Subject: Vacuum concentrator for open sample tubes

We supply instruments to analytical laboratories. Our customers dry samples dissolved in water, ethanol and acids, and the acid vapour ruins the machines they have. Please design a benchtop centrifugal vacuum concentrator that survives this work. We expect to sell 1,000 a year. It is a premium product: long life comes before price.

One run should take at least 100 open 1.5 ml tubes, half full, with at least 250 g at every tube's tip. The chamber must heat to at least 80 °C and have separate protection against overheating. The user wants to watch the samples during the run. If a whole load spills, the standing liquid must not reach the drive. Whatever gets dirty and can come out should do so by hand.

The customer has the pump and cold trap. Their rubber vacuum hose has a 12 mm bore. A gauge on 6.35 mm bore tubing must come off during a run without losing the vacuum. The pump draws 4 A and has an IEC 60320 C14 plug; the instrument switches it. The supply is 230 V, 60 Hz, by a C13 lead.

Closed, with all fittings, it may be 420 mm wide, 550 mm deep and 350 mm high. Opened, it must pass under a shelf 750 mm above the bench. The mass limit is 25 kg. One hand should lift the lid with no more than 30 N, and it must stay open by itself.

The lid must be locked whenever the rotor turns, also in a power cut, yet the user must be able to recover the samples afterwards. We will have it tested to IEC 61010-1 and IEC 61010-2-020.

We have a general machine and sheet-metal shop, with assembly and electrical test. Regular suppliers cover castings, plastics and rubber, profiles, glass, coatings, springs, printed goods and circuit boards.

## Design

**What the vacuum, the spin and the user ask**

Full vacuum puts 0.101 MPa on every wall. On a lid sealed at about 160 mm radius that is π × 160² × 0.101 = 8 kN. The spin must give 250 g at the innermost tip, while the outermost tubes load the rotor. The user adds two rough cases: a 50 N sideways push on the shaft's top when setting a rotor down, and a 30 N push on the open lid. Acid vapour reaches everything inside the vacuum.

**A chamber with the controls in front**

The rotor and its tubes sweep about 142 mm radius, so the chamber has a 151 mm bore radius and is 318 mm across outside. Controls beside it would be cramped: the 420 mm limit leaves about 100 mm for the cabinet's walls, the keys and an 80 mm display. They therefore go in front, on a 40° slope, with the board low down. The motor hangs under the chamber on the spindle's line.

The chamber is aluminium A356 with a PTFE coat. Aluminium spreads the heat of a 300 W ring set in the floor, and the coat keeps acid off. At this volume it is gravity die cast, which asks for draft and fillets. Its upright walls and seal faces are then turned.

The middle of the floor rises 22 mm into a dome over the drive. A full load of 132 × 0.75 ml is 99 ml. Spread over the floor's ring of about 62,000 mm², it stands under 2 mm deep.

**Speed from the mains**

A four-pole capacitor motor runs at 1,725 rpm on 60 Hz without a speed controller. The innermost tips lie at 92 mm radius: 1.118 × 10⁻⁵ × 9.2 × 1,725² = 306 g. A six-pole motor at about 1,150 rpm would give 136 g, which is too little.

The rotor is a 4 mm sheet of aluminium 5052-H32 with six wings raised 35°. At the first row of tube holes only 31 mm of metal is left across a wing. The outer wing and tubes put about 3.7 N m there: 3,700 / (31 × 4² / 6) = 45 MPa. A two-pole motor would double the speed and raise this to 180 MPa, about twice the sheet's yield once the baking of its PTFE coat has softened it to some 90 MPa.

**No shaft through the vacuum wall**

A rotating seal would sit in acid vapour and wear, and its leak would spoil the vacuum. Instead, two steel discs with six samarium-cobalt magnets each face one another through a fixed plate. The magnets stand 4 mm out of their steel, so that their flux crosses the gap and isn't shorted.

The plate is 3 mm glass-epoxy laminate. A metal plate would carry eddy currents, which heat it and brake the drive. Over the 40 mm radius well it sees about 1.2 × 0.101 × (40/3)² = 22 MPa and bends some 0.4 mm, within the 1.5 mm air gap. Two FKM O-rings of 2.5 mm cord lie in 1.9 mm grooves, a squeeze of 24%.

The motor's 20 W at 1,725 rpm is 0.11 N m. The coupling should slip near 0.55 N m, an estimate still to be tested, so a lasting jam stalls the motor, which has thermal protection.

Inside, the driven disc turns a nickel-alloy shaft in two sealed stainless 608 bearings. A stainless cross pin carries the rotor and drives slots in its PP hub. The 50 N push on the shaft's top acts 82.5 mm above the upper bearing: 50 × 82.5 / (π × 8³ / 32) = 82 MPa in the 8 mm journal, which even doubled at the shoulder stays under the alloy's yield of about 310 MPa. That bearing takes 50 × 97.5 / 15 = 325 N, and a 608 bears over 1,000 N at rest. The bearing housing has a roof that sheds drips. A third O-ring, 40 × 2.5 mm, lies in a like groove on the housing's flange. It leaves the well's air no way round the housing, so a 3 mm groove, drilled along the bearings' seat before that is bored, lets the air out and in under the roof. Without the groove it would blow through the bearings.

**A pane that carries 8 kN**

The user must see in, so the lid is a flat pane with a 292 mm window. Borosilicate glass 19 mm thick sees 1.2 × 0.101 × (163/19)² = 9 MPa at its middle, above the 7 MPa usual for lasting load. It is therefore 22 mm thick, for 1.2 × 0.101 × (163/22)² = 6.7 MPa; the 3 mm more add 0.6 kg to the lid and 3 N to its lift. At 12 mm it would see 22 MPa. Acrylic would be lighter, but ethanol can craze it under load.

The pane rests on an EPDM gasket 3 mm above the metal rim. It should sink about 1.3 mm, to be tested, so it stays off the rim. The hinge pins float in slots, which lets the pane settle flat.

An ABS surround holds the glass by foam tape and four PP clips. An extruded aluminium bar joins it to the hinge. The bar's tail touches the cover when the lid is 99° open. The weight then tips the lid on to about 113°, where the pins meet the tops of their slots.

**Locked without power, freed by hand**

A spring holds a stainless pawl in the eye of the lid's striker. The striker pulls up on a line 2 mm to the left of the pawl's pivot, so a pull on the lid draws the pawl further in. The solenoid only frees it: its 6 mm stroke takes the nose back about 6 mm, where 4 mm is needed. A magnetic lock that holds by current would let go in a power cut.

Two switches in series report lid down and pawl home. After a power failure the user waits for the rotor to stop, then pushes a thin screwdriver through a 4 mm hole in the left side.

**Cabinet, processes and bought parts**

Base, cover and rear panel are 1.5 mm steel, laser cut and powder coated; base and cover are also bent. At 1,000 a year this needs no press tools. The front panel is 1 mm stainless. Bezel and lid surround have curved shapes and bosses, so they are injection moulded with draft. Shaft, housing, discs and hose tube are turned.

We buy the motor, heater, cut-out, valve, solenoid, switches, display, bearings, magnets and fittings. The normally open vent valve admits air through the rear panel when the run ends or power fails. The gauge coupling closes when its insert comes out.

**Order of assembly**

1. Lay the O-ring in the flange of the bearing housing. Put the shaft down through the housing and add from below: wave washer, upper bearing, spacer, lower bearing, circlip, magnet disc. Screw it into the chamber.
2. Add O-rings, seal plate, heater and cut-out, then the motor on its bracket, the legs and the vacuum fittings.
3. Fit the board to the base, set the chamber unit on it and wire it.
4. Lower the cover with its hinge brackets, then add the rear panel.
5. Add the front panel with bezel and latch, then gasket, rotor, lid and gauge insert.

**Check against the brief**

- Tubes: met, 132.
- Force: met, 306 g at the innermost tips on 60 Hz.
- Heating to 80 °C: to be tested. The chamber is about 5.5 kg; 5.5 × 900 × 60 / 300 gives 16.5 minutes before losses. A separate 130 °C cut-out is in series with the heater.
- View of the samples: missed. The window shows the whole rotor, but at 1,725 rpm the tubes blur without a strobe lamp. The design has an outlet for one, not the lamp. A lamp timed to the rotor must be supplied, with a flash rate safe for people sensitive to flicker. One flash every ten turns makes 1,725 / 60 / 10 = 2.9 a second, under the three usually taken as safe. How the lamp takes its timing from the speed sensor has to be worked out, and whether so few flashes show enough is to be tested.
- Spill: to be tested. Liquid on the floor stands well below the dome's top. Drops left on the flat dome could seep in round the bearing housing, so the O-ring on its flange closes this gap.
- Removal by hand: met for rotor and gasket.
- Vacuum: not yet shown for the pane. Its 6.7 MPa of 7 leaves out heat and holds only down to 21.5 mm of glass, so the drawing must set that as the least thickness. The stress from the heated chamber has to be worked out, and the pane made thicker if the total passes 7 MPa. Leak rate to be tested.
- Pump hose: met, a 12.7 mm tube with nearly 28 mm of straight length. It stretches the hose 6%.
- Gauge: a self-sealing coupling is fitted, with an insert for the gauge's 6.35 mm tubing; sealing to be tested.
- Pump supply: provided. The instrument's 1.6 A and the pump's 4 A make 5.6 A, under the 7 A breaker. Switching the pump, with its starting surge, is to be tested.
- Closed size: met, about 388 × 490 × 296 mm with the gauge insert.
- Shelf: met; the lid swings to about 662 mm.
- Mass: met, 21.0 kg.
- Lid force: met, 22 N from weight. Any sticking of the gasket comes on top, to be tested.
- Lid stays open: missed. It rests at about 113°, with its weight about 70 mm behind the hinge. The tail then presses on the cover with about 46 × 70 / 9 = 360 N, and a pull of about 7 N at the front edge starts the lid closing, which is the price of having no stay. The 30 N push backwards raises the 360 N to about 1,640 N; whether the cover's edge bears this is to be tested. The lid could drop on a hand, so a stay must lock it open, sized for this push too. Its mounts on lid and cabinet, and its path past the floating hinge, have to be worked out.
- Lock and hand release: provided; to be tested with and without power.
- Both standards: to be tested.
- Cost: not costed.

The main weakness is the drive well. It has no drain, and vapour reaches the stainless bearings, so they are wear parts, and long life is missed here. All-ceramic ones must replace them. Ceramic rings can crack on the present press fit, so their fit on the shaft has to be worked out anew. The hose tube also meets acid vapour, which would eat anodised aluminium, so it is turned from the shaft's nickel alloy; its life is to be tested. The stainless cross pin, rivets, screws, circlip, spacer and spring washer stand in the same vapour, and hydrochloric acid pits such steel, so they must change to nickel alloy too. The gauge coupling and its insert are of stainless steel as well and open to the chamber's vapour, so they must change to an acid-proof plastic such as PVDF. The driven magnets' nickel plating needs an acid-proof cover. How long the PTFE coats last also needs a test.

Not yet in the model that follows:

- Holding up its release: lid stay, ceramic bearings, strobe lamp, nickel-alloy small parts, magnet cover, acid-proof gauge coupling and insert.

design.py (build123d, millimetres) builds the pieces and their assembly, and ends with product, the parts list, where each made piece names the folder of its shop programs. Its other words: bodies: what moves as one, the first standing still; joins: how the copies of a body hold; joints: a tree, each at 0 in the pose drawn; after: joints that move first; holds_by: the pair that keeps a setting, or hand, or load; loose: taken away before the rest moves; stops: copies that meet at the end of a range; couples: gears, screws, belts and cables; followers: pushed along until they touch; springs: their two ends; order: each copy with the way it comes from, and how far; show: about six seconds of the product at work; comes_out: pulls right out; pushed: stays until it is moved on; bends: pressed aside as the other moves; yearly: how many are made in a year; spec: the ratings, loads, sizes and flows of such a product; turn: leaves its place by turning; harnesses: wires and cables with their ends, holds and runs, cut to length. Part 1 of 3:

FILE: design.py
"""Acid-resistant benchtop centrifugal vacuum concentrator. The origin lies on the bench, under the spindle."""
from functools import cache
from math import asin, atan2, cos, degrees, hypot, radians, sin, tan

from build123d import *


# Cabinet
T = 1.5  # sheet; every bend's inner radius is one thickness
HALF, REAR, BOTTOM, TOP = 173, 206, 20, 254
FLOOR, INSIDE = BOTTOM + T, HALF - T - 0.2
SIDE_FRONT, TOP_FRONT, SLANT = -212, -141, 40
KNEE = TOP - 2 * T - (TOP_FRONT - SIDE_FRONT) * tan(radians(SLANT))
OPENING_R = 161
VENT, VENT_PITCH, VENT_REAR = (19, 5.5), (31.75, 12.7), 177
VENT_BANDS = ((235, 1), (75, 0))  # top row, first of ten columns
SPARE_HOLES = ((129, 203), (-29, 203))
PANEL_T, PANEL_FRONT, PANEL_TOP, BOW = 1, -244.5, 167, 1100
RELEASE_HOLE = (-166, 198)  # in the left side: a thin screwdriver pushed in here frees the lid when there is no power
GUIDE_STUD = (-166, 208)
BASE_STUD, LIP = (-150, 30), 14
FEET = [(x, y) for x in (-135, 135) for y in (-170, 160)]
REAR_SCREWS = [(x, z) for x in (-162, 162) for z in (60, 215)]
SILL_SCREWS = [(x, 30) for x in (-100, 100)]
FRONT_SCREWS = [(x, y) for x in (-159, 159) for y in (-218, -200)]
POWER_SWITCH = (-160, 85)
SOCKET_Z, INLET_X, BREAKER_X, OUTLET_X = 70, 130, (90, 35), (0, -50)
EARTH_STUDS, CAPACITOR = ((135, 110), (-25, 125), (115, -125), (-125, 110), (62, -78)), (70, -45)
COVER_EARTH, REAR_EARTH, FRONT_EARTH = (-162, 130), (-110, 80), (-208, 110)
TIE_MOUNTS = ((100, 60), (100, -70), (-72, 70), (-60, -60), (56, 158), (74, 70), (88, -30), (94, -145))

# Bezel. On its slope x runs across, v up the slope and n out of it.
BEZEL_FRONT, CREASE, BEZEL_WALL, BEZEL_EDGE, CROWN = -247, 206, 3, 5, 1700
SLOPE = Plane((0, BEZEL_FRONT, CREASE), (1, 0, 0), (0, -sin(radians(SLANT)), cos(radians(SLANT))))
LEVEL = Plane(SLOPE.location.inverse())  # the bench, seen from the slope
RECESS_R, RECESS_DEPTH, RECESS_BACK = 89, 14, 173
PAD_T, PAD_HALF = 0.5, 166
DISPLAY, WINDOW = (-112, 33), (76, 11)
KEYS = [(x, v) for x in (55, 86) for v in (51, 38, 25)] + [(118, 25), (148, 52)]
KEY_D, RUN_KEY_D = 10.5, 14
KEY_STEMS, KEY_TRAVEL = [9.5] * 6 + [7] * 2, 0.25
KEY_SEAT, RUN_KEY_SEAT, KEY_H, KEY_LIP = -0.5, -2.5, 6.5, 1  # a cap's lip seals on a seat behind the bezel, so far from the stem's top
KEY_BOARD_N, KEY_BOARD, KEY_BOARD_SIZE = -15, (101, 40), (110, 48)
KEY_POSTS = ((70.5, 25), (70.5, 55), (130, 22), (130, 58))
DISPLAY_N, DISPLAY_HOLES, PANE = -15.5, (75, 31), (83, 24)  # 1601 module; the clear film behind the window
DISPLAY_POSTS = [(DISPLAY[0] + i * DISPLAY_HOLES[0] / 2, DISPLAY[1] + j * DISPLAY_HOLES[1] / 2) for i in (-1, 1) for j in (-1, 1)]
BRACKET_N, BEZEL_POSTS = -34, [(x, v) for x in (-162, 162) for v in (33, 75)]

# Chamber
CHAMBER_R, BORE_R = 159, 151
GLASS_Z, RIM = 262, 259  # under vacuum the glass sinks about 1.3 into the gasket, and stays clear of the rim
UNDER, BED, DOME = 120, 134, 156  # underside, floor, top of the drive well
REBATE_R, REBATE_Z, DOVETAIL, GASKET_GROOVE = 154, 255, 0.8, (157.3, 251)  # gasket seat; its groove's outer wall and floor
WELL_R, WELL_TOP, NOSE_R = 40, 143, 16
O_RINGS, CORD, GROOVE = (85, 95), 2.5, (3.3, 1.9)
HEATER_R, HEATER, HEATER_GAP = 105, (7, 5), 16  # bedded in heat-conducting paste
VENT_Z, PUMP_Z, PUMP_ANGLE, TEE_Y, ELBOW_R, GAUGE_Z = 216, 242, 45, 182, 172, 206
ELBOW = Vector(ELBOW_R * cos(radians(PUMP_ANGLE)), ELBOW_R * sin(radians(PUMP_ANGLE)), PUMP_Z)
R18, R14 = (9.73, 0.907), (13.16, 1.337)  # ISO 7-1 taper threads R1/8 and R1/4 in Rp ports, made up with PTFE tape
TUBE_D, TUBE_BORE, TUBE_OUT = 12.7, 7.5, 37.5  # the pump's hose is pushed on and clamped
TUBE_THREAD, TUBE_HEX = (14, 1), (17, 5)  # bulkhead: the hexagon lies in the gap of the cover's flange
HOSE, BARB_L, BARB_CREST = (10, 15), 20, (5.75, 6.5)  # from the chamber to the hose tube
VALVE_X, VENT_X, VENT_TUBE = 17, 58, (6, 8, 37)  # the valve breathes through the rear panel
PLATE_R, PLATE_T = 63, 3

# Drive
SHAFT_D, SHAFT_TOP = 19, 242
JOURNAL, BEARING_D, BEARING_W, BEARING_Z = 8, 22, 7, (141, 156)  # two 608 bearings
COLLAR_D, SHOULDER_Z, PIN_Z, PIN = 11.5, 167, 172, (4, 26)
HOUSING_Z, HOUSING_H, FLANGE_R, WAVE_H = 138, 28, 39, 1.2
HOUSING_SEAL, AIR_D = 40, 3  # bore of the flange's O-ring; the air groove, drilled along the bearings' seat before that is bored
DISC_R, DISC_T, DISC_HUB, DISC_H, SET_SCREW_Z = 28, 8.5, (10, 17), 19.5, 13
MAGNET, MAGNET_R, POLES, AIR_GAP = (12, 5), 20, 6, 1.5  # north and south in turn
PROUD = 4  # the magnets stand out of their back iron, so that their flux crosses the gap
DRIVEN_Z, DRIVE_Z = UNDER + AIR_GAP, UNDER - PLATE_T - AIR_GAP
MOTOR_Z, STAND_T, MOTOR_WALL, LEG_X = 92, 2, 66, 134
CROSS_LEG_Y, LEG_TOP, LEG_FOOT = 66, 122, 146  # a third leg stands across the two, against side sway


def ring(r, count, start=0):
    return [(r * cos(radians(start + 360 * k / count)), r * sin(radians(start + 360 * k / count))) for k in range(count)]


# Screws under the chamber
HOUSING_SCREWS, PLATE_SCREWS, HEATER_SCREWS, MOTOR_SCREWS = ring(33.5, 3, 90), ring(56.5, 6), ring(113, 4, 45), ring(33, 4, 45)
HANGER_SCREWS = [(x, y) for x in (-78, 78) for y in (-25, 25)]
LEG_SCREWS = [(x, y) for x in (-LEG_TOP, LEG_TOP) for y in (-45, 45)] + [(x, CROSS_LEG_Y + LEG_X - LEG_TOP) for x in (-45, 45)]
LEG_FEET = [(x, y) for x in (-LEG_FOOT, LEG_FOOT) for y in (-45, 45)] + [(x, CROSS_LEG_Y + LEG_X - LEG_FOOT) for x in (-45, 45)]
CUTOUT, CUTOUT_PITCH, PROBE, CHAMBER_EARTH = (-45, -74), 24, (48, -72), (100, -92)
CUTOUT_SCREWS = [(CUTOUT[0] + k * CUTOUT_PITCH / 2, CUTOUT[1]) for k in (-1, 1)]

# Boards
PCB = 1.6
BOARD, BOARD_SIZE, STANDOFF = (0, -155), (160, 100), 12  # beside what drips through the striker's slot
BOARD_HOLES = [(x, y) for x in (-75, 75) for y in (-45, 45)]
STANDOFFS = [(BOARD[0] + x, BOARD[1] + y) for x, y in BOARD_HOLES]
SENSOR_Y, SENSOR_SIZE = PLATE_SCREWS[4][1], (70, 38)

# Rotor for 132 tubes of 1.5 ml, fitted as in use
ROTOR_Z, ROTOR_T, ROTOR_FLAT, WING, WING_ANGLE = PIN_Z + PIN[0] / 2, 4, 56, 75, 35
TUBE_HOLE, TUBE_PITCH, ROW_PITCH, FIRST_ROW, ROWS = 11.1, 15, 17, 14, (4, 5, 6, 7)  # 1.5 ml tube hole, with room for the coat
LEAD_IN, ROTOR_FEET, ROTOR_FOOT, ROTOR_FOOT_HOLE = 0.5, ring(56, 3), 20, 4.5  # on the bench the feet keep the tubes' tips clear
HUB_R, HUB_FLANGE, HUB_BORE, HUB_SKIRT, RIVETS = 13.5, (28, 3), SHAFT_D + 0.2, 6, ring(21, 6, 30)

# Lid
LID_Z, LID_H, LID_R, WINDOW_R = 263, 25, 171.5, 147
LID_FRONT, LID_HALF, LID_REAR, BAR_HALF = -197, 147, 180, 100
GLASS_R, GLASS_T, LID_WALL = 167, 22, 2.5
CLIP_ANGLES, CLIP_R, CLIP_W, CLIP_T, CLIP_CORNER = (55, 125, 235, 305), (163.5, 178), 32, 2, 2  # clips under the glass's edge
CLIP_HOLES, CLIP_HOLE_D = [(172, y) for y in (-9, 9)], 4
CLIP_SCREWS = [tuple(Vector(p).rotate(Axis.Z, a))[:2] for a in CLIP_ANGLES for p in CLIP_HOLES]
HINGE_Y, HINGE_Z, TAIL, TAIL_R = 188, 277, (17, 17), 1.5
OPEN = degrees(atan2(TAIL[1], TAIL[0]) + asin((HINGE_Z - TOP - TAIL_R) / hypot(*TAIL)))  # the tail lands on the cover; 9 degrees sooner when the pins hang low in their slots
BRACKET_X, BRACKET_T, BRACKET_W = 102, 3, 18
BRACKET_SCREWS, STAY_SCREWS = [(x, 161) for x in (-88, -70, 70, 88)], [(x, 152) for x in (-88, 88)]  # in the cover's top and the rear panel
PIVOT_D, PIVOT_THREAD, FLOAT = 10, (8, 1.25), (-2, 0.7)  # the pins float in slots, so that the lid finds its gasket
BAR_SCREWS = [(x, 175) for x in (-80, 0, 80)]
STRIKER_X, STRIKER_T, STRIKER_TOP, STRIKER_TIP = -100, 2, 268, 226
LATCH_Y, EYE_Z, EYE = -160, 233, (9, 13)  # the striker's eye: its sill, width and height
STRIKER_SCREWS = [(STRIKER_X - x, LATCH_Y) for x in (13, 29)]

# Latch: a spring holds the pawl in the striker, and the solenoid frees it. A pull on the lid draws the pawl further in.
LATCH_FACE, PAWL, PAWL_T, PAWL_WASHER, PAWL_SWING = -157.5, (-98, 212), 3, 1.2, 16
PAWL_TAIL, PAWL_NOSE = (-3, 4.5, -43), (1, 23)  # from the pivot: the tail's edges and end; the nose's tip and underside
PADDLE_X = PAWL[0] + PAWL_TAIL[0] - 2 * PAWL_T  # the face that solenoid and screwdriver push
SPRING, SPRING_AT, SPRING_SEAT = {"wire": 0.4, "outer": 6, "active_coils": 10, "free_length": 30}, (-170, 196), -87
SPRING_L = SPRING_SEAT - PADDLE_X - PAWL_T
SOLENOID, SOLENOID_AXIS, SOLENOID_HOLES, LATCH_STROKE = (PADDLE_X - 17, 187), 9.5, (-7.5, 7.5), 6
LID_SWITCH, LATCH_SWITCH, SWITCH_HOLES, SWITCH_T = (-81, 216), (-111.1, 152), (-4.75, 4.75), 6.4  # in series: lid down and pawl home

# Inside the bought power switch, from the rocker's pivot: in each pole a sprung plunger crosses a cradle and tips the contact blade on it.
ROCKER_TILT, ROCKER_UNDER, ROCKER_PIVOT, POLE_Y, SWITCH_FLOOR = 8, -3, (2, 21), (-5.5, 5.5), -15.5
BLADE, BLADE_TILT, CRADLE_Z, CONTACT_X, CONTACT = (16, 6.3, 0.6), 12, -12, -10, (3, 0.5)
BLADE_EAR, BLADE_EAR_X = (0.6, 3, 3.5), 3.4  # should a contact stick, the guide strikes an ear and tears it open
PLUNGER_D, PLUNGER_L, PLUNGER_GUIDE = 3, 5, (-9, 1.5)  # the centre of the guide's round end, and the spring's seat
PLUNGER_NOSE = (CRADLE_Z * cos(radians(BLADE_TILT)) + BLADE[2] + PLUNGER_D / 2) / cos(radians(ROCKER_TILT + BLADE_TILT))  # its centre, along the guide
PLUNGER_TOP = PLUNGER_NOSE + PLUNGER_L - PLUNGER_D / 2
ROCKER_SPRING = (2.1, 2.8, PLUNGER_GUIDE[1] - PLUNGER_TOP)  # bore, outside, fitted length

X, Y, Z = Vector(1, 0, 0), Vector(0, 1, 0), Vector(0, 0, 1)
FLIP, UP, CUT = Rot(180, 0, 0), (Align.CENTER, Align.CENTER, Align.MIN), Mode.SUBTRACT


def facing(point, z_dir, x_dir=None):
    return Plane(origin=point, x_dir=x_dir, z_dir=z_dir).location


def turned(*profile):
    """A solid of revolution about z, through (r, z)."""
    with BuildPart() as body:
        with BuildSketch(Plane.XZ):
            Polygon(*profile, align=None)
        revolve(axis=Axis.Z)
    return body.part


def sleeve(bore, d, length):
    return turned((bore / 2, 0), (d / 2, 0), (d / 2, length), (bore / 2, length))


def tapped(d, pitch, depth):
    """A blind tapped hole along +z, with the drill's run-on and point."""
    core, end = (d - pitch) / 2, depth + 3 * pitch
    return turned((0, 0), (d / 2, 0), (d / 2, depth), (core, depth), (core, end), (0, end + 0.6 * core))


def flange(edge, out, up, width, length, t=T, angle=90):
    """A bend and its leg. edge: the middle of the sheet's edge, on the inner face; out: away from the sheet; up: the side that it bends to."""
    edge, along = Vector(edge), out.cross(up)
    axis, section = Axis(edge + up * t, along), Plane(edge - up * t / 2, along, out)
    with BuildPart() as bent:
        with BuildSketch(section) as cross:
            Rectangle(width, t)
        revolve(axis=axis, revolution_arc=angle)
        if length:
            extrude(cross.sketch.rotate(axis, angle), length)
    return bent.part


def taper(d, length, draft):
    """A boss (draft > 0) or its cored hole (draft < 0), rising along +z from the screw's seat."""
    return Solid.make_cone(d / 2, d / 2 + length * tan(radians(draft)), length)


# ---------------------------------------------------------------- cabinet
def make_base():
    edge, start = INSIDE - 2 * T, -186
    with BuildPart() as base:
        with BuildSketch(Plane.XY.offset(BOTTOM)):
            with Locations((0, PANEL_FRONT + PANEL_T + 0.5 + BOW)):
                Circle(BOW)
            with Locations((0, REAR - 2 * T)):
                Rectangle(2 * edge, 500, align=(Align.CENTER, Align.MAX), mode=Mode.INTERSECT)
            fillet(vertices().filter_by(lambda p: p.Y < 0 and abs(p.X) > 100), 3)
            for places, d in ((FEET, 6.4), (LEG_FEET + FRONT_SCREWS, 4.5), (STANDOFFS, 4.2), ([*EARTH_STUDS, CAPACITOR], 4)):
                with Locations(*places):
                    Circle(d / 2, mode=CUT)
        extrude(amount=T)
        for side in (-1, 1):
            add(flange((side * edge, (start + REAR - 8) / 2, FLOOR), X * side, Z, REAR - 8 - start, LIP - 2 * T))
            with BuildSketch(Plane.YZ.offset(side * (INSIDE - T / 2))):  # an ear, slotted for the cover's stud
                with Locations((BASE_STUD[0], BOTTOM + LIP)):
                    Rectangle(24, 10)
            extrude(amount=T / 2, both=True)
        with BuildSketch(Plane.YZ):
            with Locations((BASE_STUD[0], BASE_STUD[1] + 10)):
                SlotCenterToCenter(20, 4.5, rotation=90)
        extrude(amount=HALF, both=True, mode=CUT)
        add(flange((0, REAR - 2 * T, FLOOR), Y, Z, 300, LIP + 1))
        with Locations(*[facing((x, REAR, z), Y) for x, z in SILL_SCREWS]):
            Hole(2.7, 2 * T)
    return base.part


def make_cover():
    edge, back, drop = HALF - 2 * T, REAR - 2 * T, TOP - 2 * T
    with BuildPart() as cover:
        with BuildSketch(Plane.XY.offset(TOP - T)):
            Polygon((-edge, TOP_FRONT), (edge, TOP_FRONT), (edge, back), (-edge, back), align=None)
            Circle(OPENING_R, mode=CUT)
            fillet(vertices().filter_by(lambda p: p.Y < 0 and abs(p.X) < 100), 1)
            for side in (-1, 1):
                with Locations((side * (BRACKET_X + BRACKET_T / 2), HINGE_Y)):
                    Rectangle(BRACKET_T + 0.6, BRACKET_W + 0.6, mode=CUT)
            with Locations(*BRACKET_SCREWS):
                Circle(2.25, mode=CUT)
        extrude(amount=T)
        for x0, x1 in ((4 - edge, ELBOW.X - 9), (ELBOW.X + 9, edge - 4)):  # the hose tube passes between them
            add(flange(((x0 + x1) / 2, back, TOP - T), Y, -Z, x1 - x0, LIP - 2 * T))
        for side in (-1, 1):
            add(flange((side * edge, (TOP_FRONT + back) / 2, TOP - T), X * side, -Z, back - TOP_FRONT, 0))
            with BuildSketch(Plane.YZ.offset(side * (HALF - T / 2))):
                Polygon((SIDE_FRONT, BOTTOM), (back, BOTTOM), (back, drop), (TOP_FRONT, drop), (SIDE_FRONT, KNEE), align=None)
                for z, first in VENT_BANDS:
                    with Locations(*[(VENT_REAR - i * VENT_PITCH[0], z - j * VENT_PITCH[1]) for i in range(first, 10) for j in range(4)]):
                        SlotOverall(*VENT, mode=CUT)
                with Locations(GUIDE_STUD, BASE_STUD):
                    Circle(2, mode=CUT)
                if side < 0:
                    with Locations(*SPARE_HOLES):
                        Circle(1.5, mode=CUT)
                    with Locations((TEE_Y, GAUGE_Z)):
                        Circle(6.5, mode=CUT)
                    with Locations(RELEASE_HOLE):
                        Circle(2, mode=CUT)
                else:
                    with Locations(POWER_SWITCH):
                        Rectangle(22, 28.5, mode=CUT)
            extrude(amount=T / 2, both=True)
            add(flange((side * (HALF - T), back, (BOTTOM + TOP - LIP) / 2), Y, X * -side, TOP - BOTTOM - LIP - 8, LIP + 1))
        with Locations(*[facing((x, REAR, z), Y) for x, z in REAR_SCREWS]):
            Hole(2.7, 2 * T)
        with Locations(*on_rear([COVER_EARTH], REAR)):
            Hole(2, 2 * T)
    return cover.part


def make_rear_panel():
    with BuildPart() as panel:
        with BuildSketch(Plane.XZ.offset(-REAR)):
            with Locations((0, (BOTTOM + TOP) / 2)):
                RectangleRounded(2 * HALF, TOP - BOTTOM, 2 * T)
            for places, d in ((REAR_SCREWS + SILL_SCREWS + STAY_SCREWS, 4.5), ([REAR_EARTH], 4), ([(x, SOCKET_Z) for x in BREAKER_X], 10), ([(ELBOW.X, PUMP_Z)], TUBE_THREAD[0] + 0.3), ([(VENT_X, VENT_Z)], 12)):
                with Locations(*places):
                    Circle(d / 2, mode=CUT)
            with Locations((INLET_X, SOCKET_Z)):
                Rectangle(27.5, 20, mode=CUT)  # IEC 60320 C14
            with Locations(*[(x, SOCKET_Z) for x in OUTLET_X]):
                Rectangle(32.5, 24.8, mode=CUT)  # IEC 60320 sheet F
        extrude(amount=-T)
    return panel.part


PANEL_ARC, PANEL_BEND = 8, 3  # half the rolled angle; inner radius of the corners


def make_front_panel():
    r, slope = BOW - PANEL_T, radians(PANEL_ARC)
    end = Vector(r * sin(slope), PANEL_FRONT + BOW - r * cos(slope))
    corner = Vector(INSIDE, end.Y + (INSIDE - end.X) * tan(slope))
    with BuildPart() as panel:
        with BuildSketch(Plane.XY.offset(BOTTOM)):
            with BuildLine():
                FilletPolyline(end, corner, (INSIDE, SIDE_FRONT - 0.3), radius=PANEL_BEND)
                mirror(about=Plane.YZ)
                ThreePointArc(end, (0, PANEL_FRONT + PANEL_T), (-end.X, end.Y))
                offset(amount=PANEL_T, side=Side.RIGHT)
            make_face()
        extrude(amount=PANEL_TOP - 0.2 - BOTTOM)
    return panel.part


def make_front_bracket(side):
    """Spot welded in the front panel."""
    x, low, back = side * (INSIDE - T), FLOOR + 2 * T, LATCH_FACE - T
    a, b = (SLOPE.from_local_coords((x, v, BRACKET_N - 2 * T)) for v in (24, 82))
    heel, neck = 45, 192  # the left one is an angle between these heights, to bear a pull on the locked lid
    waist = [(-192, heel), (back, heel)] if side < 0 else [(-192, 150), (back, 166)]
    with BuildPart() as bracket:
        with BuildSketch(Plane.YZ.offset(x)):
            Polygon((-226, low), (-192, low), *waist, (back, b.Z), (b.Y, b.Z), (a.Y, a.Z), (SIDE_FRONT + 1, 186), (SIDE_FRONT + 1, 166), (-226, 166), align=None)
            with Locations((GUIDE_STUD[0] + 10, GUIDE_STUD[1])):
                SlotCenterToCenter(21, 4.4, mode=CUT)
            if side > 0:
                with Locations(FRONT_EARTH):
                    Circle(2, mode=CUT)
            else:
                with Locations(RELEASE_HOLE):
                    Circle(3, mode=CUT)
        extrude(amount=side * T)
        add(flange((x, -209, low), -Z, X * -side, 34, 17))
        add(flange((a + b) / 2, SLOPE.z_dir, X * -side, (b - a).length, 13))
        with Locations(*[(*p, FLOOR) for p in FRONT_SCREWS]):
            Hole(2.7, 2 * T)
        with Locations(*[SLOPE.location * Pos(*p, BRACKET_N) for p in BEZEL_POSTS]):
            Hole(2, 2 * T)
        if side < 0:
            add(flange((x, back, (heel + neck) / 2), Y, X, neck - heel, 0))
            with BuildSketch(Plane.XZ.offset(-LATCH_FACE)):
                edge = SPRING_SEAT - T
                Polygon((x + T, heel), (-150, heel), (-135, 120), (-103, 142), (-103, 160), (edge, 184), (edge, 207), (-69, 207), (-69, 221), (-112, 221), (-152, neck), (x + T, neck), align=None)
                switches = [(LID_SWITCH[0] + k, LID_SWITCH[1]) for k in SWITCH_HOLES] + [(LATCH_SWITCH[0], LATCH_SWITCH[1] + k) for k in SWITCH_HOLES]
                for places, d in (([(SOLENOID[0] + k, SOLENOID[1]) for k in SOLENOID_HOLES], 3.4), (switches, 2.4), ([PAWL], 4.2)):
                    with Locations(*places):
                        Circle(d / 2, mode=CUT)
                with Locations((BEZEL_POSTS[0][0], 150)):
                    SlotOverall(18, 6.5, rotation=90, mode=CUT)  # lets a screwdriver reach the lower bezel screw
            extrude(amount=-T)
            add(flange((edge, LATCH_FACE, SPRING_AT[1]), X, -Y, 12, 17))  # the spring's seat, and the freed pawl's stop
            with Locations(facing((SPRING_SEAT + T, *SPRING_AT), X)):
                Hole(2, 2 * T)
    return bracket.part


def make_latch_pawl():
    """About its pivot. The striker rides down the ramp and the nose snaps into its eye."""
    (left, right, low), (tip, under), throat = PAWL_TAIL, PAWL_NOSE, -7
    with BuildPart() as pawl:
        with BuildSketch(Plane.XZ) as outline:
            Polygon((left, low), (right, low), (right, 4), (throat, 9), (throat, under), (tip, under), (tip, under + 1.5), (throat, under + 13), (-15, under + 13), (-15, 6), (left, -5), align=None)
            fillet(outline.vertices().filter_by(lambda p: p.X < tip - 1 and p.Y > 0 or p.Y < low + 1), 1.5)
            Circle(2.2, mode=CUT)
        extrude(amount=PAWL_T)
        add(flange((left, -PAWL_T, -20), -X, -Y, 24, 11, PAWL_T))
    return pawl.part


def make_latch_spring():
    return sleeve(SPRING["outer"] - 2 * SPRING["wire"], SPRING["outer"], SPRING_L)


# ---------------------------------------------------------------- bezel, built on its slope
def crown(depth):
    """All that lies deeper than depth under the bowed slope."""
    with BuildPart() as solid:
        with BuildSketch(Plane.XZ):
            with BuildLine():
                arc = CenterArc((0, -CROWN), CROWN - depth, 82, 16)
                Polyline(arc @ 1, arc @ 1 - Y * 200, arc @ 0 - Y * 200, arc @ 0)
            make_face()
        extrude(amount=250, both=True)
    return solid.part


@cache
def bezel_body(inset):
    with BuildPart() as body:
        with BuildSketch(LEVEL.offset(PANEL_TOP - 20)):
            with Locations((0, BEZEL_FRONT + BOW)):
                Circle(BOW - inset)
            Rectangle(400, 600, mode=Mode.INTERSECT)
        extrude(amount=TOP - inset - PANEL_TOP + 20)
        add(crown(inset), mode=Mode.INTERSECT)
        with BuildSketch(Plane.XZ):  # the sides, with 1 degree of draft
            with Locations((0, BRACKET_N)):
                Trapezoid(2 * (HALF - inset + 400 * tan(radians(1))), 800, 89)
        extrude(amount=600, both=True, mode=Mode.INTERSECT)
        on_bench = lambda e: SLOPE.from_local_coords(e.center())
        fillet(body.edges().filter_by(lambda e: on_bench(e).Z > PANEL_TOP - 19 and on_bench(e).Y < 250), BEZEL_EDGE - inset)
        with BuildPart(mode=CUT):  # finger recess
            with Locations(LEVEL.location * Pos(0, -200, TOP - RECESS_DEPTH + RECESS_R) * Rot(90, 0, 0)):
                Cylinder(RECESS_R + inset, 120)
            with Locations(LEVEL.location):
                Cylinder(RECESS_BACK - inset, 1000, rotation=(0, 0, 90), mode=CUT)
    return body.part


def bezel_front():
    """The room ahead of cover and chamber, and above the front panel: its skin is the mould's parting."""
    with BuildPart() as room:
        with BuildSketch(Plane(LEVEL.origin, LEVEL.y_dir, LEVEL.x_dir)):
            y0, y1 = SIDE_FRONT - 0.3, TOP_FRONT - 0.3
            Polygon((-500, PANEL_TOP), (y0, PANEL_TOP), (y0, KNEE + 0.2), (y1, TOP - 2 * T + 0.2), (y1, 500), (-500, 500), align=None)
        extrude(amount=300, both=True)
        with Locations(LEVEL.location):
            Cylinder(OPENING_R, 1200, rotation=(0, 0, 90), mode=CUT)
    return room.part


def pad_outline(gap=0):
    half = PAD_HALF + gap
    with BuildSketch() as outline:
        with BuildLine():
            ThreePointArc((-half, 13.5 - gap), (0, 5 - gap), (half, 13.5 - gap))
            for s in (-1, 1):
                Line((s * half, 13.5 - gap), (s * half, 79 + gap))
                ThreePointArc((s * half, 79 + gap), (s * 110, 74 + gap), (s * (52 - gap), 71 + gap))
            ThreePointArc((gap - 52, 71 + gap), (0, 47 + gap), (52 - gap, 71 + gap))
        make_face()
        fillet(outline.vertices().filter_by(lambda p: p.Y > 60), 14)
        fillet(outline.vertices().filter_by(lambda p: p.Y < 20), 8)
    return outline.sketch


def key_holes():
    with BuildSketch() as holes:
        for place, d in zip(KEYS, [KEY_D] * 7 + [RUN_KEY_D]):
            with Locations(place):
                Circle(d / 2 + 0.25)
    return holes.sketch


@cache
def bezel_skin():
    with BuildPart() as skin:
        add(bezel_body(0))
        with BuildPart(mode=CUT):  # seat of the switch pad
            extrude(pad_outline(0.4), 20, both=True)
            add(crown(PAD_T), mode=CUT)
    return skin.part


def make_bezel():
    with BuildPart() as bezel:
        add(bezel_skin())
        add(bezel_front(), mode=Mode.INTERSECT)
        add(bezel_body(BEZEL_WALL), mode=CUT)
        for places, n, d, pilot in ((BEZEL_POSTS, BRACKET_N, 7, 2.8), (KEY_POSTS, KEY_BOARD_N, 5, 1.8), (DISPLAY_POSTS, DISPLAY_N, 5, 1.8)):
            for x, v in places:
                length = -x * x / (2 * CROWN) - 1.6 - n
                with Locations((x, v, n)):
                    add(taper(d, length - 0.4, 0.6))
                    add(taper(pilot, length - 0.1, -0.55), mode=CUT)
        for keys, d, seat in ((KEYS[:3], KEY_D, KEY_SEAT), (KEYS[3:6], KEY_D, KEY_SEAT), (KEYS[6:7], KEY_D, KEY_SEAT), (KEYS[7:], RUN_KEY_D, RUN_KEY_SEAT)):
            (x, first), (_, last), width = keys[0], keys[-1], d + 2 * KEY_LIP + 1.2
            n = KEY_BOARD_N + KEY_STEMS[KEYS.index(keys[0])] + seat
            with BuildSketch(Plane.XY.offset(n)):  # flat seats for the caps' lips
                with Locations((x, (first + last) / 2)):
                    SlotCenterToCenter(first - last, width, rotation=90) if first > last else Circle(width / 2)
            extrude(amount=-x * x / (2 * CROWN) - 2 - n, taper=-1)
        with BuildSketch(Plane.XY.offset(-11)):
            add(key_holes())
            with Locations(DISPLAY):
                RectangleRounded(PANE[0] + 1, PANE[1] + 1, 1)
        extrude(amount=12, mode=CUT)
        with BuildSketch(LEVEL.offset(TOP + 1)):  # for the striker
            with Locations((STRIKER_X, LATCH_Y - 3)):
                SlotOverall(28, 7, rotation=90)
        extrude(amount=7, dir=-Z, mode=CUT)
    return bezel.part


def make_switch_pad():
    with BuildPart() as pad:
        with BuildSketch():
            add(pad_outline())
            add(key_holes(), mode=CUT)
            with Locations(DISPLAY):
                RectangleRounded(*WINDOW, 2, mode=CUT)
        extrude(amount=20, both=True)
        add(crown(0), mode=Mode.INTERSECT)
        add(crown(PAD_T), mode=CUT)
    return pad.part


def make_display_window():
    """Clear film on the pad's adhesive back: it shuts the window."""
    with BuildPart() as pane:
        with BuildSketch():
            with Locations(DISPLAY):
                RectangleRounded(*PANE, 2)
        extrude(amount=20, both=True)
        add(crown(PAD_T), mode=Mode.INTERSECT)
        add(crown(2 * PAD_T), mode=CUT)
    return pane.part


def make_key(d=KEY_D, seat=KEY_SEAT):
    """A domed rubber cap on a stem of 3.5 whose top is at z = 0. Its lip presses on the seat by more than the key's travel, and keeps the cap in."""
    r, top = d / 2, seat + KEY_H
    with BuildPart() as key:
        with BuildSketch(Plane.XZ):
            with BuildLine():
                dome = TangentArc((0, top), (r - 0.05, top - 0.3 * r), tangent=(1, 0))
                Polyline(dome @ 1, (r, seat - 0.3), (r + KEY_LIP, seat + 0.3), (r + KEY_LIP, seat - 0.3), (r, seat - 0.9), (r - 1.2, seat - 0.9), (r - 1.3, top - 2.6), (2.75, top - 2.3),
                         (2.7, -1.4), (1.68, -1.4), (1.68, 0), (1.1, 0), (1.05, top - 2), (0, top - 2), dome @ 0)
            make_face()
        revolve(axis=Axis.Z)
    return key.part


def board(size, holes, d):
    with BuildPart() as bare:
        with BuildSketch():
            RectangleRounded(*size, 2)
            with Locations(*holes):
                Circle(d / 2, mode=CUT)
        extrude(amount=PCB)
    return bare.part


KEY_BOARD_HOLES = [(x - KEY_BOARD[0], v - KEY_BOARD[1]) for x, v in KEY_POSTS]
SENSOR_HOLES = [(x, 0) for x, _ in PLATE_SCREWS[4:]]


def make_control_board():
    return board(BOARD_SIZE, BOARD_HOLES, 3.2)


def make_key_board():
    return board(KEY_BOARD_SIZE, KEY_BOARD_HOLES, 2.5)


def make_sensor_board():
    return board(SENSOR_SIZE, SENSOR_HOLES, 4.3)


# ---------------------------------------------------------------- chamber and drive
CHAMBER_OUTSIDE = [(WELL_R, UNDER), (CHAMBER_R - 8, UNDER), (CHAMBER_R, UNDER + 8), (CHAMBER_R, REBATE_Z),
                   (GASKET_GROOVE[0], REBATE_Z), GASKET_GROOVE, (REBATE_R - DOVETAIL, GASKET_GROOVE[1]), (REBATE_R, RIM)]
CHAMBER_INSIDE = [(BORE_R, RIM), (BORE_R, BED), (54, BED), (47, DOME), (NOSE_R + 0.05, DOME)]
CHAMBER_WELL = [(NOSE_R + 0.05, WELL_TOP), (WELL_R, WELL_TOP)]
GROOVES = [((d + CORD) / 2, *GROOVE) for d in O_RINGS] + [(HEATER_R, HEATER[0] + 0.4, HEATER[1])]  # radius, width, depth
CHAMBER_TAPS = [((*p, UNDER), 4, 0.7) for p in [*PLATE_SCREWS, *HEATER_SCREWS, *HANGER_SCREWS, *LEG_SCREWS, PROBE, CHAMBER_EARTH]]
CHAMBER_TAPS += [((*p, WELL_TOP), 4, 0.7) for p in HOUSING_SCREWS] + [((*p, UNDER), 3, 0.5) for p in CUTOUT_SCREWS]
TAP_DEPTH = 8.5
PORTS = [(Vector(0, 0, VENT_Z), Y, R18), (Vector(0, 0, PUMP_Z), X.rotate(Axis.Z, PUMP_ANGLE), R14)]


def chamber_section():
    with BuildSketch() as section:
        Polygon(*CHAMBER_OUTSIDE, *CHAMBER_INSIDE, *CHAMBER_WELL, align=None)
        fillet(section.vertices().filter_by(lambda p: (p.X, p.Y) in CHAMBER_INSIDE[1:4]), 10)
        fillet(section.vertices().group_by(Axis.Y)[-1], 1)
    return section.sketch


def make_chamber():
    with BuildPart() as chamber:
        with BuildSketch(Plane.XZ):
            add(chamber_section())
            for r, width, depth in GROOVES:
                with Locations((r, UNDER)):
                    Rectangle(width, 2 * depth, mode=CUT)
        revolve(axis=Axis.Z)
        for place, d, pitch in CHAMBER_TAPS:
            with Locations(place):
                add(tapped(d, pitch, TAP_DEPTH), mode=CUT)
        for centre, way, (d, _) in PORTS:
            with Locations(facing(centre + way * CHAMBER_R, way)):
                Hole(d / 2, 12)
    return chamber.part


def make_gasket():
    """70 Shore A. The lip seals first."""
    r, (wall, floor), side = REBATE_R - 0.2, GASKET_GROOVE, CHAMBER_R + 1
    return turned((r - DOVETAIL, floor), (wall - 0.1, floor), (wall - 0.1, REBATE_Z), (side, REBATE_Z), (side, TOP), (GLASS_R, TOP), (GLASS_R, REBATE_Z), (side + 0.5, REBATE_Z + 2), (side, RIM),
                  (163, GLASS_Z), (162.5, GLASS_Z + 1), (159.5, GLASS_Z - 1), (158.8, GLASS_Z), (r, GLASS_Z), (r, RIM))


def make_seal_plate():
    with BuildPart() as plate:
        with BuildSketch():
            Circle(PLATE_R)
            with Locations(*PLATE_SCREWS):
                Circle(2.25, mode=CUT)
        extrude(amount=PLATE_T)
    return plate.part


SHAFT_END, SHAFT_FLAT = DRIVEN_Z + 4, (3.5, DRIVEN_Z + DISC_HUB[1])  # the flat: off the axis, its upper end
SHAFT_PROFILE = [(JOURNAL / 2 - 0.5, SHAFT_END), (JOURNAL / 2, SHAFT_END + 0.5), (JOURNAL / 2, BEARING_Z[1] + BEARING_W), (COLLAR_D / 2, BEARING_Z[1] + BEARING_W),
                 (COLLAR_D / 2, SHOULDER_Z), (SHAFT_D / 2 - 0.5, SHOULDER_Z), (SHAFT_D / 2, SHOULDER_Z + 0.5),
                 (SHAFT_D / 2, SHAFT_TOP - 10), (SHAFT_D / 2 - 0.8, SHAFT_TOP - 1.2), (SHAFT_D / 2 - 2, SHAFT_TOP)]


def make_shaft():
    with BuildPart() as shaft:
        add(turned((0, SHAFT_END), *SHAFT_PROFILE, (0, SHAFT_TOP)))
        with Locations((SHAFT_FLAT[0], 0, SHAFT_FLAT[1])):
            Box(5, 10, 20, align=(Align.MIN, Align.CENTER, Align.MAX), mode=CUT)
        with Locations(facing((0, 0, PIN_Z), X)):
            Hole(PIN[0] / 2 - 0.01, SHAFT_D)
    return shaft.part


FLANGE_T, CIRCLIP, ROOF = WELL_TOP - HOUSING_Z, (11.5, BEARING_Z[0] - 1 - HOUSING_Z, 1.1), BEARING_Z[1] + BEARING_W + WAVE_H - HOUSING_Z
SEAT_R, NECK_R = BEARING_D / 2 + 0.01, COLLAR_D / 2 + 0.35  # H7: the outer rings slide
HOUSING_OUTSIDE = [(SHAFT_D / 2, HOUSING_H), (NOSE_R, HOUSING_H - 1.5), (NOSE_R, FLANGE_T), (FLANGE_R, FLANGE_T), (FLANGE_R, 0)]
HOUSING_BORE = [(SEAT_R + 0.3, 0), (SEAT_R, 0.3), (SEAT_R, ROOF), (NECK_R, ROOF), (NECK_R, HOUSING_H)]


def make_bearing_housing():
    """Its roof closes round the shaft's collar, under the shoulder, and sheds drips."""
    groove, z, width = CIRCLIP
    with BuildPart() as housing:
        add(turned(*HOUSING_OUTSIDE, *HOUSING_BORE[:2], (SEAT_R, z), (groove, z), (groove, z + width), (SEAT_R, z + width), *HOUSING_BORE[2:]))
        with Locations(*HOUSING_SCREWS):
            Hole(2.25, 10)
        with Locations((0, 0, FLANGE_T - GROOVE[1])):
            add(sleeve(HOUSING_SEAL + CORD - GROOVE[0], HOUSING_SEAL + CORD + GROOVE[0], 2 * GROOVE[1]), mode=CUT)
        with Locations((SEAT_R + 0.3, 0, 0)):  # lets the well's air past the bearings
            add(turned((0, -1), (AIR_D / 2, -1), (AIR_D / 2, ROOF - 1), (0, ROOF - 0.1)), mode=CUT)
    return housing.part


SPACER = (JOURNAL + 0.2, COLLAR_D, BEARING_Z[1] - BEARING_Z[0] - BEARING_W)  # between the inner rings


def make_bearing_spacer():
    return sleeve(*SPACER)


DISC_PROFILE = [(DISC_R, PROUD), (DISC_R, DISC_T - 0.5), (DISC_R - 0.5, DISC_T), (DISC_HUB[0], DISC_T), DISC_HUB, (COLLAR_D / 2, DISC_HUB[1]), (COLLAR_D / 2, DISC_H)]
DISC_BORE, POCKET_D = JOURNAL + 0.03, MAGNET[0] + 0.1


def make_magnet_disc():
    """The magnets' faces lie on z = 0."""
    with BuildPart() as disc:
        add(turned((DISC_BORE / 2, PROUD), *DISC_PROFILE, (DISC_BORE / 2, DISC_H)))
        with Locations(*ring(MAGNET_R, POLES)):
            Hole(POCKET_D / 2, MAGNET[1])
        with Locations(facing((0, 0, SET_SCREW_Z), X)):
            Cylinder(2, DISC_HUB[0] + 1, align=UP, mode=CUT)  # M4
    return disc.part


def make_motor_bracket():
    t, half = STAND_T, MOTOR_WALL - STAND_T
    with BuildPart() as bracket:
        with BuildSketch(Plane.XY.offset(MOTOR_Z)):
            Rectangle(2 * half, 84)
            Circle(11.1, mode=CUT)
            with Locations(*MOTOR_SCREWS):
                Circle(2.25, mode=CUT)
        extrude(amount=t)
        for side in (-1, 1):
            add(flange((side * half, 0, MOTOR_Z + t), X * side, Z, 84, UNDER - MOTOR_Z - 4 * t, t))
            add(flange((side * (MOTOR_WALL + t), 0, UNDER - 2 * t), Z, X * side, 84, 16, t))
        with Locations(*[(*p, UNDER) for p in HANGER_SCREWS]):
            Hole(2.25, 2 * t)
    return bracket.part


def make_leg():
    t, low, high = STAND_T, FLOOR + 2 * STAND_T, UNDER - 2 * STAND_T
    with BuildPart() as leg:
        with Locations((LEG_X, 0, low)):
            Box(t, 110, high - low, align=UP)
        add(flange((LEG_X - t / 2, 0, high), Z, -X, 110, 16, t))
        add(flange((LEG_X + t / 2, 0, low), -Z, X, 110, 18, t))
        with Locations(*[(*p, UNDER) for p in LEG_SCREWS]):
            Hole(2.25, 2 * t)
        with Locations(*[(*p, FLOOR) for p in LEG_FEET]):
            Hole(2.7, 2 * t)
    return leg.part


BARB = [(HOSE[0] / 2 - 0.4, 0), (BARB_CREST[0], BARB_CREST[1] - 0.5), BARB_CREST, (HOSE[0] / 2, BARB_CREST[1]), (HOSE[0] / 2, BARB_L)]
TUBE_SEAT = BARB_L + TUBE_HEX[1]
TUBE_L, TUBE_RELIEF, TUBE_THREAD_END = TUBE_SEAT + TUBE_OUT, (6.3, TUBE_SEAT + T), TUBE_SEAT + 7
TUBE_END = [(TUBE_THREAD[0] / 2, TUBE_THREAD_END), (TUBE_D / 2, TUBE_THREAD_END + 0.7), (TUBE_D / 2, TUBE_L - 2), (TUBE_D / 2 - 0.8, TUBE_L)]
HOSE_Y, HOSE_L = ELBOW.Y + 10, 68


def make_hose_tube():
    with BuildPart() as tube:
        add(turned((0, 0), *BARB, (TUBE_RELIEF[0], BARB_L), TUBE_RELIEF, (TUBE_THREAD[0] / 2, TUBE_RELIEF[1]), *TUBE_END, (0, TUBE_L)))
        with BuildSketch(Plane.XY.offset(BARB_L)):
            RegularPolygon(TUBE_HEX[0] / 2, 6, major_radius=False)
        extrude(amount=TUBE_HEX[1])
        Hole(TUBE_BORE / 2)
    return tube.part


def make_pump_hose():
    return sleeve(*HOSE, HOSE_L)


def make_vent_tube():
    return sleeve(*VENT_TUBE)


# ---------------------------------------------------------------- rotor
WING_PLANE = Plane(Pos(0, ROTOR_FLAT, ROTOR_T) * Rot(WING_ANGLE, 0, 0) * Pos(0, 0, -ROTOR_T))
TUBE_PLACES = [((k - (n - 1) / 2) * TUBE_PITCH, FIRST_ROW + row * ROW_PITCH) for row, n in enumerate(ROWS) for k in range(n)]


def make_rotor():
    root = ROTOR_FLAT * tan(radians(30)) - 1.5
    tip = root + WING * cos(radians(WING_ANGLE)) * tan(radians(30)) + 1
    with BuildPart() as wing:
        with BuildSketch(WING_PLANE) as face:
            Polygon((-root, 0), (root, 0), (tip, WING), (-tip, WING), align=None)
            fillet(face.vertices().group_by(Axis.Y)[-1], 4)
        extrude(amount=-ROTOR_T)
        with Locations(*[WING_PLANE.location * Pos(*p) for p in TUBE_PLACES]):
            CounterSinkHole(TUBE_HOLE / 2, TUBE_HOLE / 2 + LEAD_IN, 2 * ROTOR_T, 90)
        add(flange((0, ROTOR_FLAT, 0), Y, Z, 2 * root, 0, ROTOR_T, WING_ANGLE))
    with BuildPart() as rotor:
        with BuildSketch():
            RegularPolygon(ROTOR_FLAT, 6, major_radius=False)
            Circle(HUB_R - 0.04, mode=CUT)  # the hub's tapered spigot is pressed in, and centres itself
            for places, d in ((RIVETS, 3.1), (ROTOR_FEET, ROTOR_FOOT_HOLE)):
                with Locations(*places):
                    Circle(d / 2, mode=CUT)
        extrude(amount=-ROTOR_T)
        with PolarLocations(0, 6):
            add(wing.part)
    return rotor.part


HUB_TOP, HUB_MOUTH = SHAFT_TOP - ROTOR_Z, HUB_BORE / 2 + 1.2  # flared 1 in 10, so that it doesn't wedge when it is started askew


def make_rotor_hub(bore=(HUB_BORE, HUB_BORE)):
    """bore: at the foot and at the top; it is moulded tapered, then reamed."""
    r, t = HUB_FLANGE
    with BuildPart() as hub:
        add(turned((bore[0] / 2, 10 * (HUB_MOUTH - bore[0] / 2) - HUB_SKIRT), (HUB_MOUTH, -HUB_SKIRT), (HUB_R - 0.1, -HUB_SKIRT), (HUB_R, 0), (r, 0), (r - 0.1, t), (HUB_R + 1, t), (HUB_R - 0.1, t + 1),
                   (HUB_R - 0.8, HUB_TOP - 1), (HUB_R - 1.8, HUB_TOP), (bore[1] / 2, HUB_TOP)))
        with BuildSketch(Plane.YZ):  # drive slots, flared to find the pin
            w = PIN[0] / 2 + 0.15
            Polygon((-w, 0), (-w - 0.1, -4), (-w - 2, -HUB_SKIRT), (w + 2, -HUB_SKIRT), (w + 0.1, -4), (w, 0), align=None)
        extrude(amount=HUB_R + 1, both=True, mode=CUT)
        with Locations(*RIVETS):
            Hole(1.55, 2 * t)
    return hub.part


# ---------------------------------------------------------------- lid
def lid_outline():
    with BuildSketch() as outline:
        with BuildLine():
            waist = Vector(LID_R, 0).rotate(Axis.Z, -28)
            cheek = CenterArc((0, 0), LID_R, -28, 58)
            Polyline(cheek @ 1, (BAR_HALF, cheek.position_at(1).Y + (cheek.position_at(1).X - BAR_HALF) / tan(radians(30))), (BAR_HALF, LID_REAR), (0, LID_REAR))
            Line(waist, (LID_HALF, LID_FRONT + 4))
            mirror(about=Plane.YZ)
            ThreePointArc((-LID_HALF, LID_FRONT + 4), (0, LID_FRONT), (LID_HALF, LID_FRONT + 4))
        make_face()
        fillet(outline.vertices().filter_by(lambda p: abs(p.Y - waist.Y) < 1), 150)
        fillet(outline.vertices().filter_by(lambda p: p.Y < LID_FRONT + 5), 12)
        fillet(outline.vertices().filter_by(lambda p: p.Y > 150 and abs(p.X) > 1), 4)
    return outline.sketch


@cache
def lid_body():
    with BuildPart() as body:
        extrude(lid_outline(), LID_H, dir=Z, taper=1)
        fillet(body.faces().sort_by(Axis.Z)[-1].edges(), 3)
        add(turned((0, GLASS_T), (WINDOW_R - 1, GLASS_T), (WINDOW_R - 0.9, GLASS_T + 1), (WINDOW_R + 0.5, LID_H), (0, LID_H)), mode=CUT)
    return body.part


def make_lid_surround():
    with BuildPart() as lid:
        add(lid_body())
        extrude(offset(lid_outline(), -LID_WALL, mode=Mode.PRIVATE), GLASS_T, dir=Z, taper=1, mode=CUT)
        for xs, end in (((-88, -55, -20, 20, 55, 88), LID_FRONT + 2), ((-92, -62, -35, 35, 62, 92), LID_REAR)):  # ribs
            with BuildPart():
                with BuildSketch(Plane.XZ):
                    with Locations(*[(x, LID_H - 2) for x in xs]):
                        Trapezoid(1.8, LID_H - 4, 89.4, rotation=180, align=(Align.CENTER, Align.MIN))
                extrude(amount=-end)
                Cone(LID_R - 2, LID_R - 2.5, LID_H, align=UP, mode=CUT)
                extrude(offset(lid_outline(), -1, mode=Mode.PRIVATE), LID_H, dir=Z, mode=Mode.INTERSECT)
        with BuildPart():  # a rib through the striker's bosses
            with BuildSketch(Plane.YZ.offset(-88)):
                with Locations((LATCH_Y, LID_H - 2)):
                    Trapezoid(1.8, 14, 89.4, rotation=180, align=(Align.CENTER, Align.MIN))
            extrude(amount=-LID_HALF)
            extrude(offset(lid_outline(), -1, mode=Mode.PRIVATE), LID_H, dir=Z, mode=Mode.INTERSECT)
        for places, z in ((BAR_SCREWS, 0), (STRIKER_SCREWS, STRIKER_TOP - LID_Z), (CLIP_SCREWS, GLASS_Z - LID_Z)):
            with Locations(*[(*p, z) for p in places]):
                add(taper(7, GLASS_T + 1 - z, 0.6))
                add(taper(2.8, GLASS_T - z, -0.55), mode=CUT)
    return lid.part


def make_lid_glass():
    with BuildPart() as glass:
        Cylinder(GLASS_R, GLASS_T, align=UP)
    return glass.part


def make_glass_tape():
    """Foam tape, adhesive on both faces: it takes up the surround's greater expansion."""
    return sleeve(2 * WINDOW_R, 2 * GLASS_R - 2, LID_Z - GLASS_Z)


def make_glass_clip():
    """It lies on +x, with the chamber's axis at the origin."""
    with BuildPart() as clip:
        with BuildSketch() as outline:
            Rectangle(CLIP_R[1], CLIP_W, align=(Align.MIN, Align.CENTER))
            Rectangle(CLIP_R[0], CLIP_W, align=(Align.MIN, Align.CENTER), mode=CUT)
            fillet(outline.vertices(), CLIP_CORNER)
            with Locations(*CLIP_HOLES):
                Circle(CLIP_HOLE_D / 2, mode=CUT)
        extrude(amount=CLIP_T)
    return clip.part


KNUCKLE_R, KNUCKLE_BORE, JAW_T, PIVOT_L = 7, 6.8, 3, 12

def bar_section():
    """About the hinge axis: a jaw for the surround, the knuckle and the tail."""
    web, low, high = LID_REAR + 0.2 - HINGE_Y, LID_Z - HINGE_Z, LID_Z + LID_H - HINGE_Z
    with BuildSketch() as section:
        Polygon((-18, low), (-18, low - JAW_T), (web + JAW_T, low - JAW_T), (web + JAW_T, high), (web + 8, high + 1.5), (web + 7, high + 4.5), (-25, high + 1.8), (-25, high + 0.1), (web, high + 0.1), (web, low), align=None)
        SlotArc(Edge.make_line((web + 7.5, high + 3), TAIL), 2 * TAIL_R)
        Circle(KNUCKLE_R)
        Circle(KNUCKLE_BORE / 2, mode=CUT)
    return section.sketch


def make_hinge_bar():
    with BuildPart() as bar:
        with BuildSketch(Plane.YZ):
            add(bar_section())
        extrude(amount=BAR_HALF, both=True)
        with Locations(*[facing((s * BAR_HALF, 0, 0), X) for s in (-1, 1)]):
            Hole(PIVOT_THREAD[0] / 2, PIVOT_L + 3)
        with Locations(*[(x, y - HINGE_Y, LID_Z - HINGE_Z) for x, y in BAR_SCREWS]):
            Hole(2, JAW_T + 1)
    return bar.part


def make_hinge_bracket(side):
    """Only the ear stands above the cover. The shoulder backs the lid's stop, and the stay takes its moment to the rear panel."""
    t, x, under, inward = BRACKET_T, side * BRACKET_X, TOP - T, X * -side
    (_, y), (_, z), low, back, w = BRACKET_SCREWS[0], STAY_SCREWS[0], under - 2 * t, REAR - 2 * t, BRACKET_W / 2
    with BuildPart() as bracket:
        with BuildSketch(Plane.YZ.offset(x)):
            Polygon((y - 11, low), (HINGE_Y - w, low), (HINGE_Y - w, HINGE_Z), (HINGE_Y + w, HINGE_Z), (HINGE_Y + w, under), (REAR - t, under), (REAR - t, 228),
                    (y + 7, 228), (y + 7, 196), (back - 6, z + 12), (back, z + 12), (back, z - 12), (back - 10, z - 12), (y - 11, 188), align=None)
            with Locations((HINGE_Y, HINGE_Z)):
                Circle(w)
            with Locations((HINGE_Y, HINGE_Z + sum(FLOAT) / 2)):
                SlotCenterToCenter(FLOAT[1] - FLOAT[0], PIVOT_D + 0.3, rotation=90, mode=CUT)
        extrude(amount=side * t)
        add(flange((x, y, low), Z, inward, 22, 36, t))
        add(flange((x, back, z), Y, inward, 24, 20, t))
        with Locations(*each(BRACKET_SCREWS, under), *on_rear(STAY_SCREWS, REAR)):
            Hole(2.7, 2 * t)
    return bracket.part


RELIEF, SLOT = (3.15, 2), (1.5, 1.2)
PIVOT_TIP = [(3.2, -PIVOT_L), (PIVOT_THREAD[0] / 2, 0.8 - PIVOT_L)]
PIVOT_KNOB = [(PIVOT_D / 2, 0), (PIVOT_D / 2, 18), (6.5, 18), (6.5, 20.5), (6, 21)]


def make_hinge_pin():
    """A shoulder screw in the end of the hinge bar."""
    r, width = RELIEF
    with BuildPart() as pin:
        add(turned((0, -PIVOT_L), *PIVOT_TIP, (PIVOT_THREAD[0] / 2, -width), (r, -width), (r, 0), *PIVOT_KNOB, (0, PIVOT_KNOB[-1][1])))
        with Locations((0, 0, PIVOT_KNOB[-1][1])):
            Box(20, SLOT[0], 2 * SLOT[1], mode=CUT)  # for a screwdriver
    return pin.part


def make_striker():
    t, high = STRIKER_T, STRIKER_TOP - 2 * STRIKER_T - EYE_Z
    with BuildPart() as striker:
        with BuildSketch(Plane.YZ) as tongue:
            with Locations((0, high)):
                Rectangle(16, high + EYE_Z - STRIKER_TIP, align=(Align.CENTER, Align.MAX))
            fillet(tongue.vertices().group_by(Axis.Y)[0], 1)
            RectangleRounded(*EYE, 1, align=(Align.CENTER, Align.MIN), mode=CUT)
        extrude(amount=t / 2, both=True)
        add(flange((-t / 2, 0, high), Z, -X, 16, 33, t))
        with Locations(*[(x - STRIKER_X, 0, high + 2 * t) for x, _ in STRIKER_SCREWS]):
            Hole(2, 2 * t)
    return striker.part


# ---------------------------------------------------------------- bought parts
def pan_screw(d, length):
    head, high = {2: (4, 1.6), 2.2: (4.2, 1.8), 3: (5.6, 2.4), 3.5: (6.6, 2.9), 4: (8, 3.1), 5: (9.5, 3.7)}[d]
    with BuildPart() as screw:
        add(turned((0, -length), (d / 2, -length), (d / 2, 0), (head / 2, 0), (head / 2, high / 2), (head * 0.3, high), (0, high)))
        with Locations((0, 0, high)):
            Box(d, d / 5, high, mode=CUT)
            Box(d / 5, d, high, mode=CUT)
    return screw.part


def nut(d, flats, high):
    with BuildPart() as hexagon:
        with BuildSketch():
            RegularPolygon(flats / 2, 6, major_radius=False)
            Circle(d / 2, mode=CUT)
        extrude(amount=high)
    return hexagon.part


def clinch_nut(d, shank, body):
    return turned((d / 2, -0.9), (shank / 2, -0.9), (shank / 2, 0), (body / 2, 0), (body / 2, 2), (d / 2, 2))


def o_ring(bore):
    with BuildPart() as torus:
        Torus((bore + CORD) / 2, CORD / 2)
    return torus.part


def block(*boxes, less=()):
    """A unit of boxes and upright rods: (centre x, y, lowest z, then length, width, height or diameter, height)."""
    with BuildPart() as unit:
        for shapes, mode in ((boxes, Mode.ADD), (less, CUT)):
            for x, y, z, *size in shapes:
                with Locations((x, y, z)):
                    Box(*size, align=UP, mode=mode) if len(size) == 3 else Cylinder(size[0] / 2, size[1], align=UP, mode=mode)
    return unit.part


SOCKET_TABS, TWO_TABS = {"L": (7, -2), "N": (-7, -2), "E": (0, 4)}, {"1": (0, 5), "2": (0, -5)}
SWITCH_TABS = dict(zip("1234", [(x, y) for x in (0, CONTACT_X) for y in POLE_Y]))
GUIDES, CRADLES = [Pos(0, y) * Rot(0, ROCKER_TILT, 0) for y in POLE_Y], [Pos(0, y, CRADLE_Z) * Rot(0, -BLADE_TILT, 0) for y in POLE_Y]
MOTOR_SHAFT, CAPACITOR_EAR, TUBE_CAP = DRIVE_Z - 3 - MOTOR_Z, 25, (0, -6, 11)


def make_inlet():
    return block((0, 0, 0, 31, 24, 3), (0, 0, -16, 27.4, 19.9, 16), (0, 0, -T - 2, 28.4, 8, 2), *[(*p, -24, 0.8, 6.3, 8) for p in SOCKET_TABS.values()], less=[(0, 0, -13, 24.5, 16.5, 16)]) + \
        block(*[(*p, -13, 2, 4, 12) for p in SOCKET_TABS.values()])
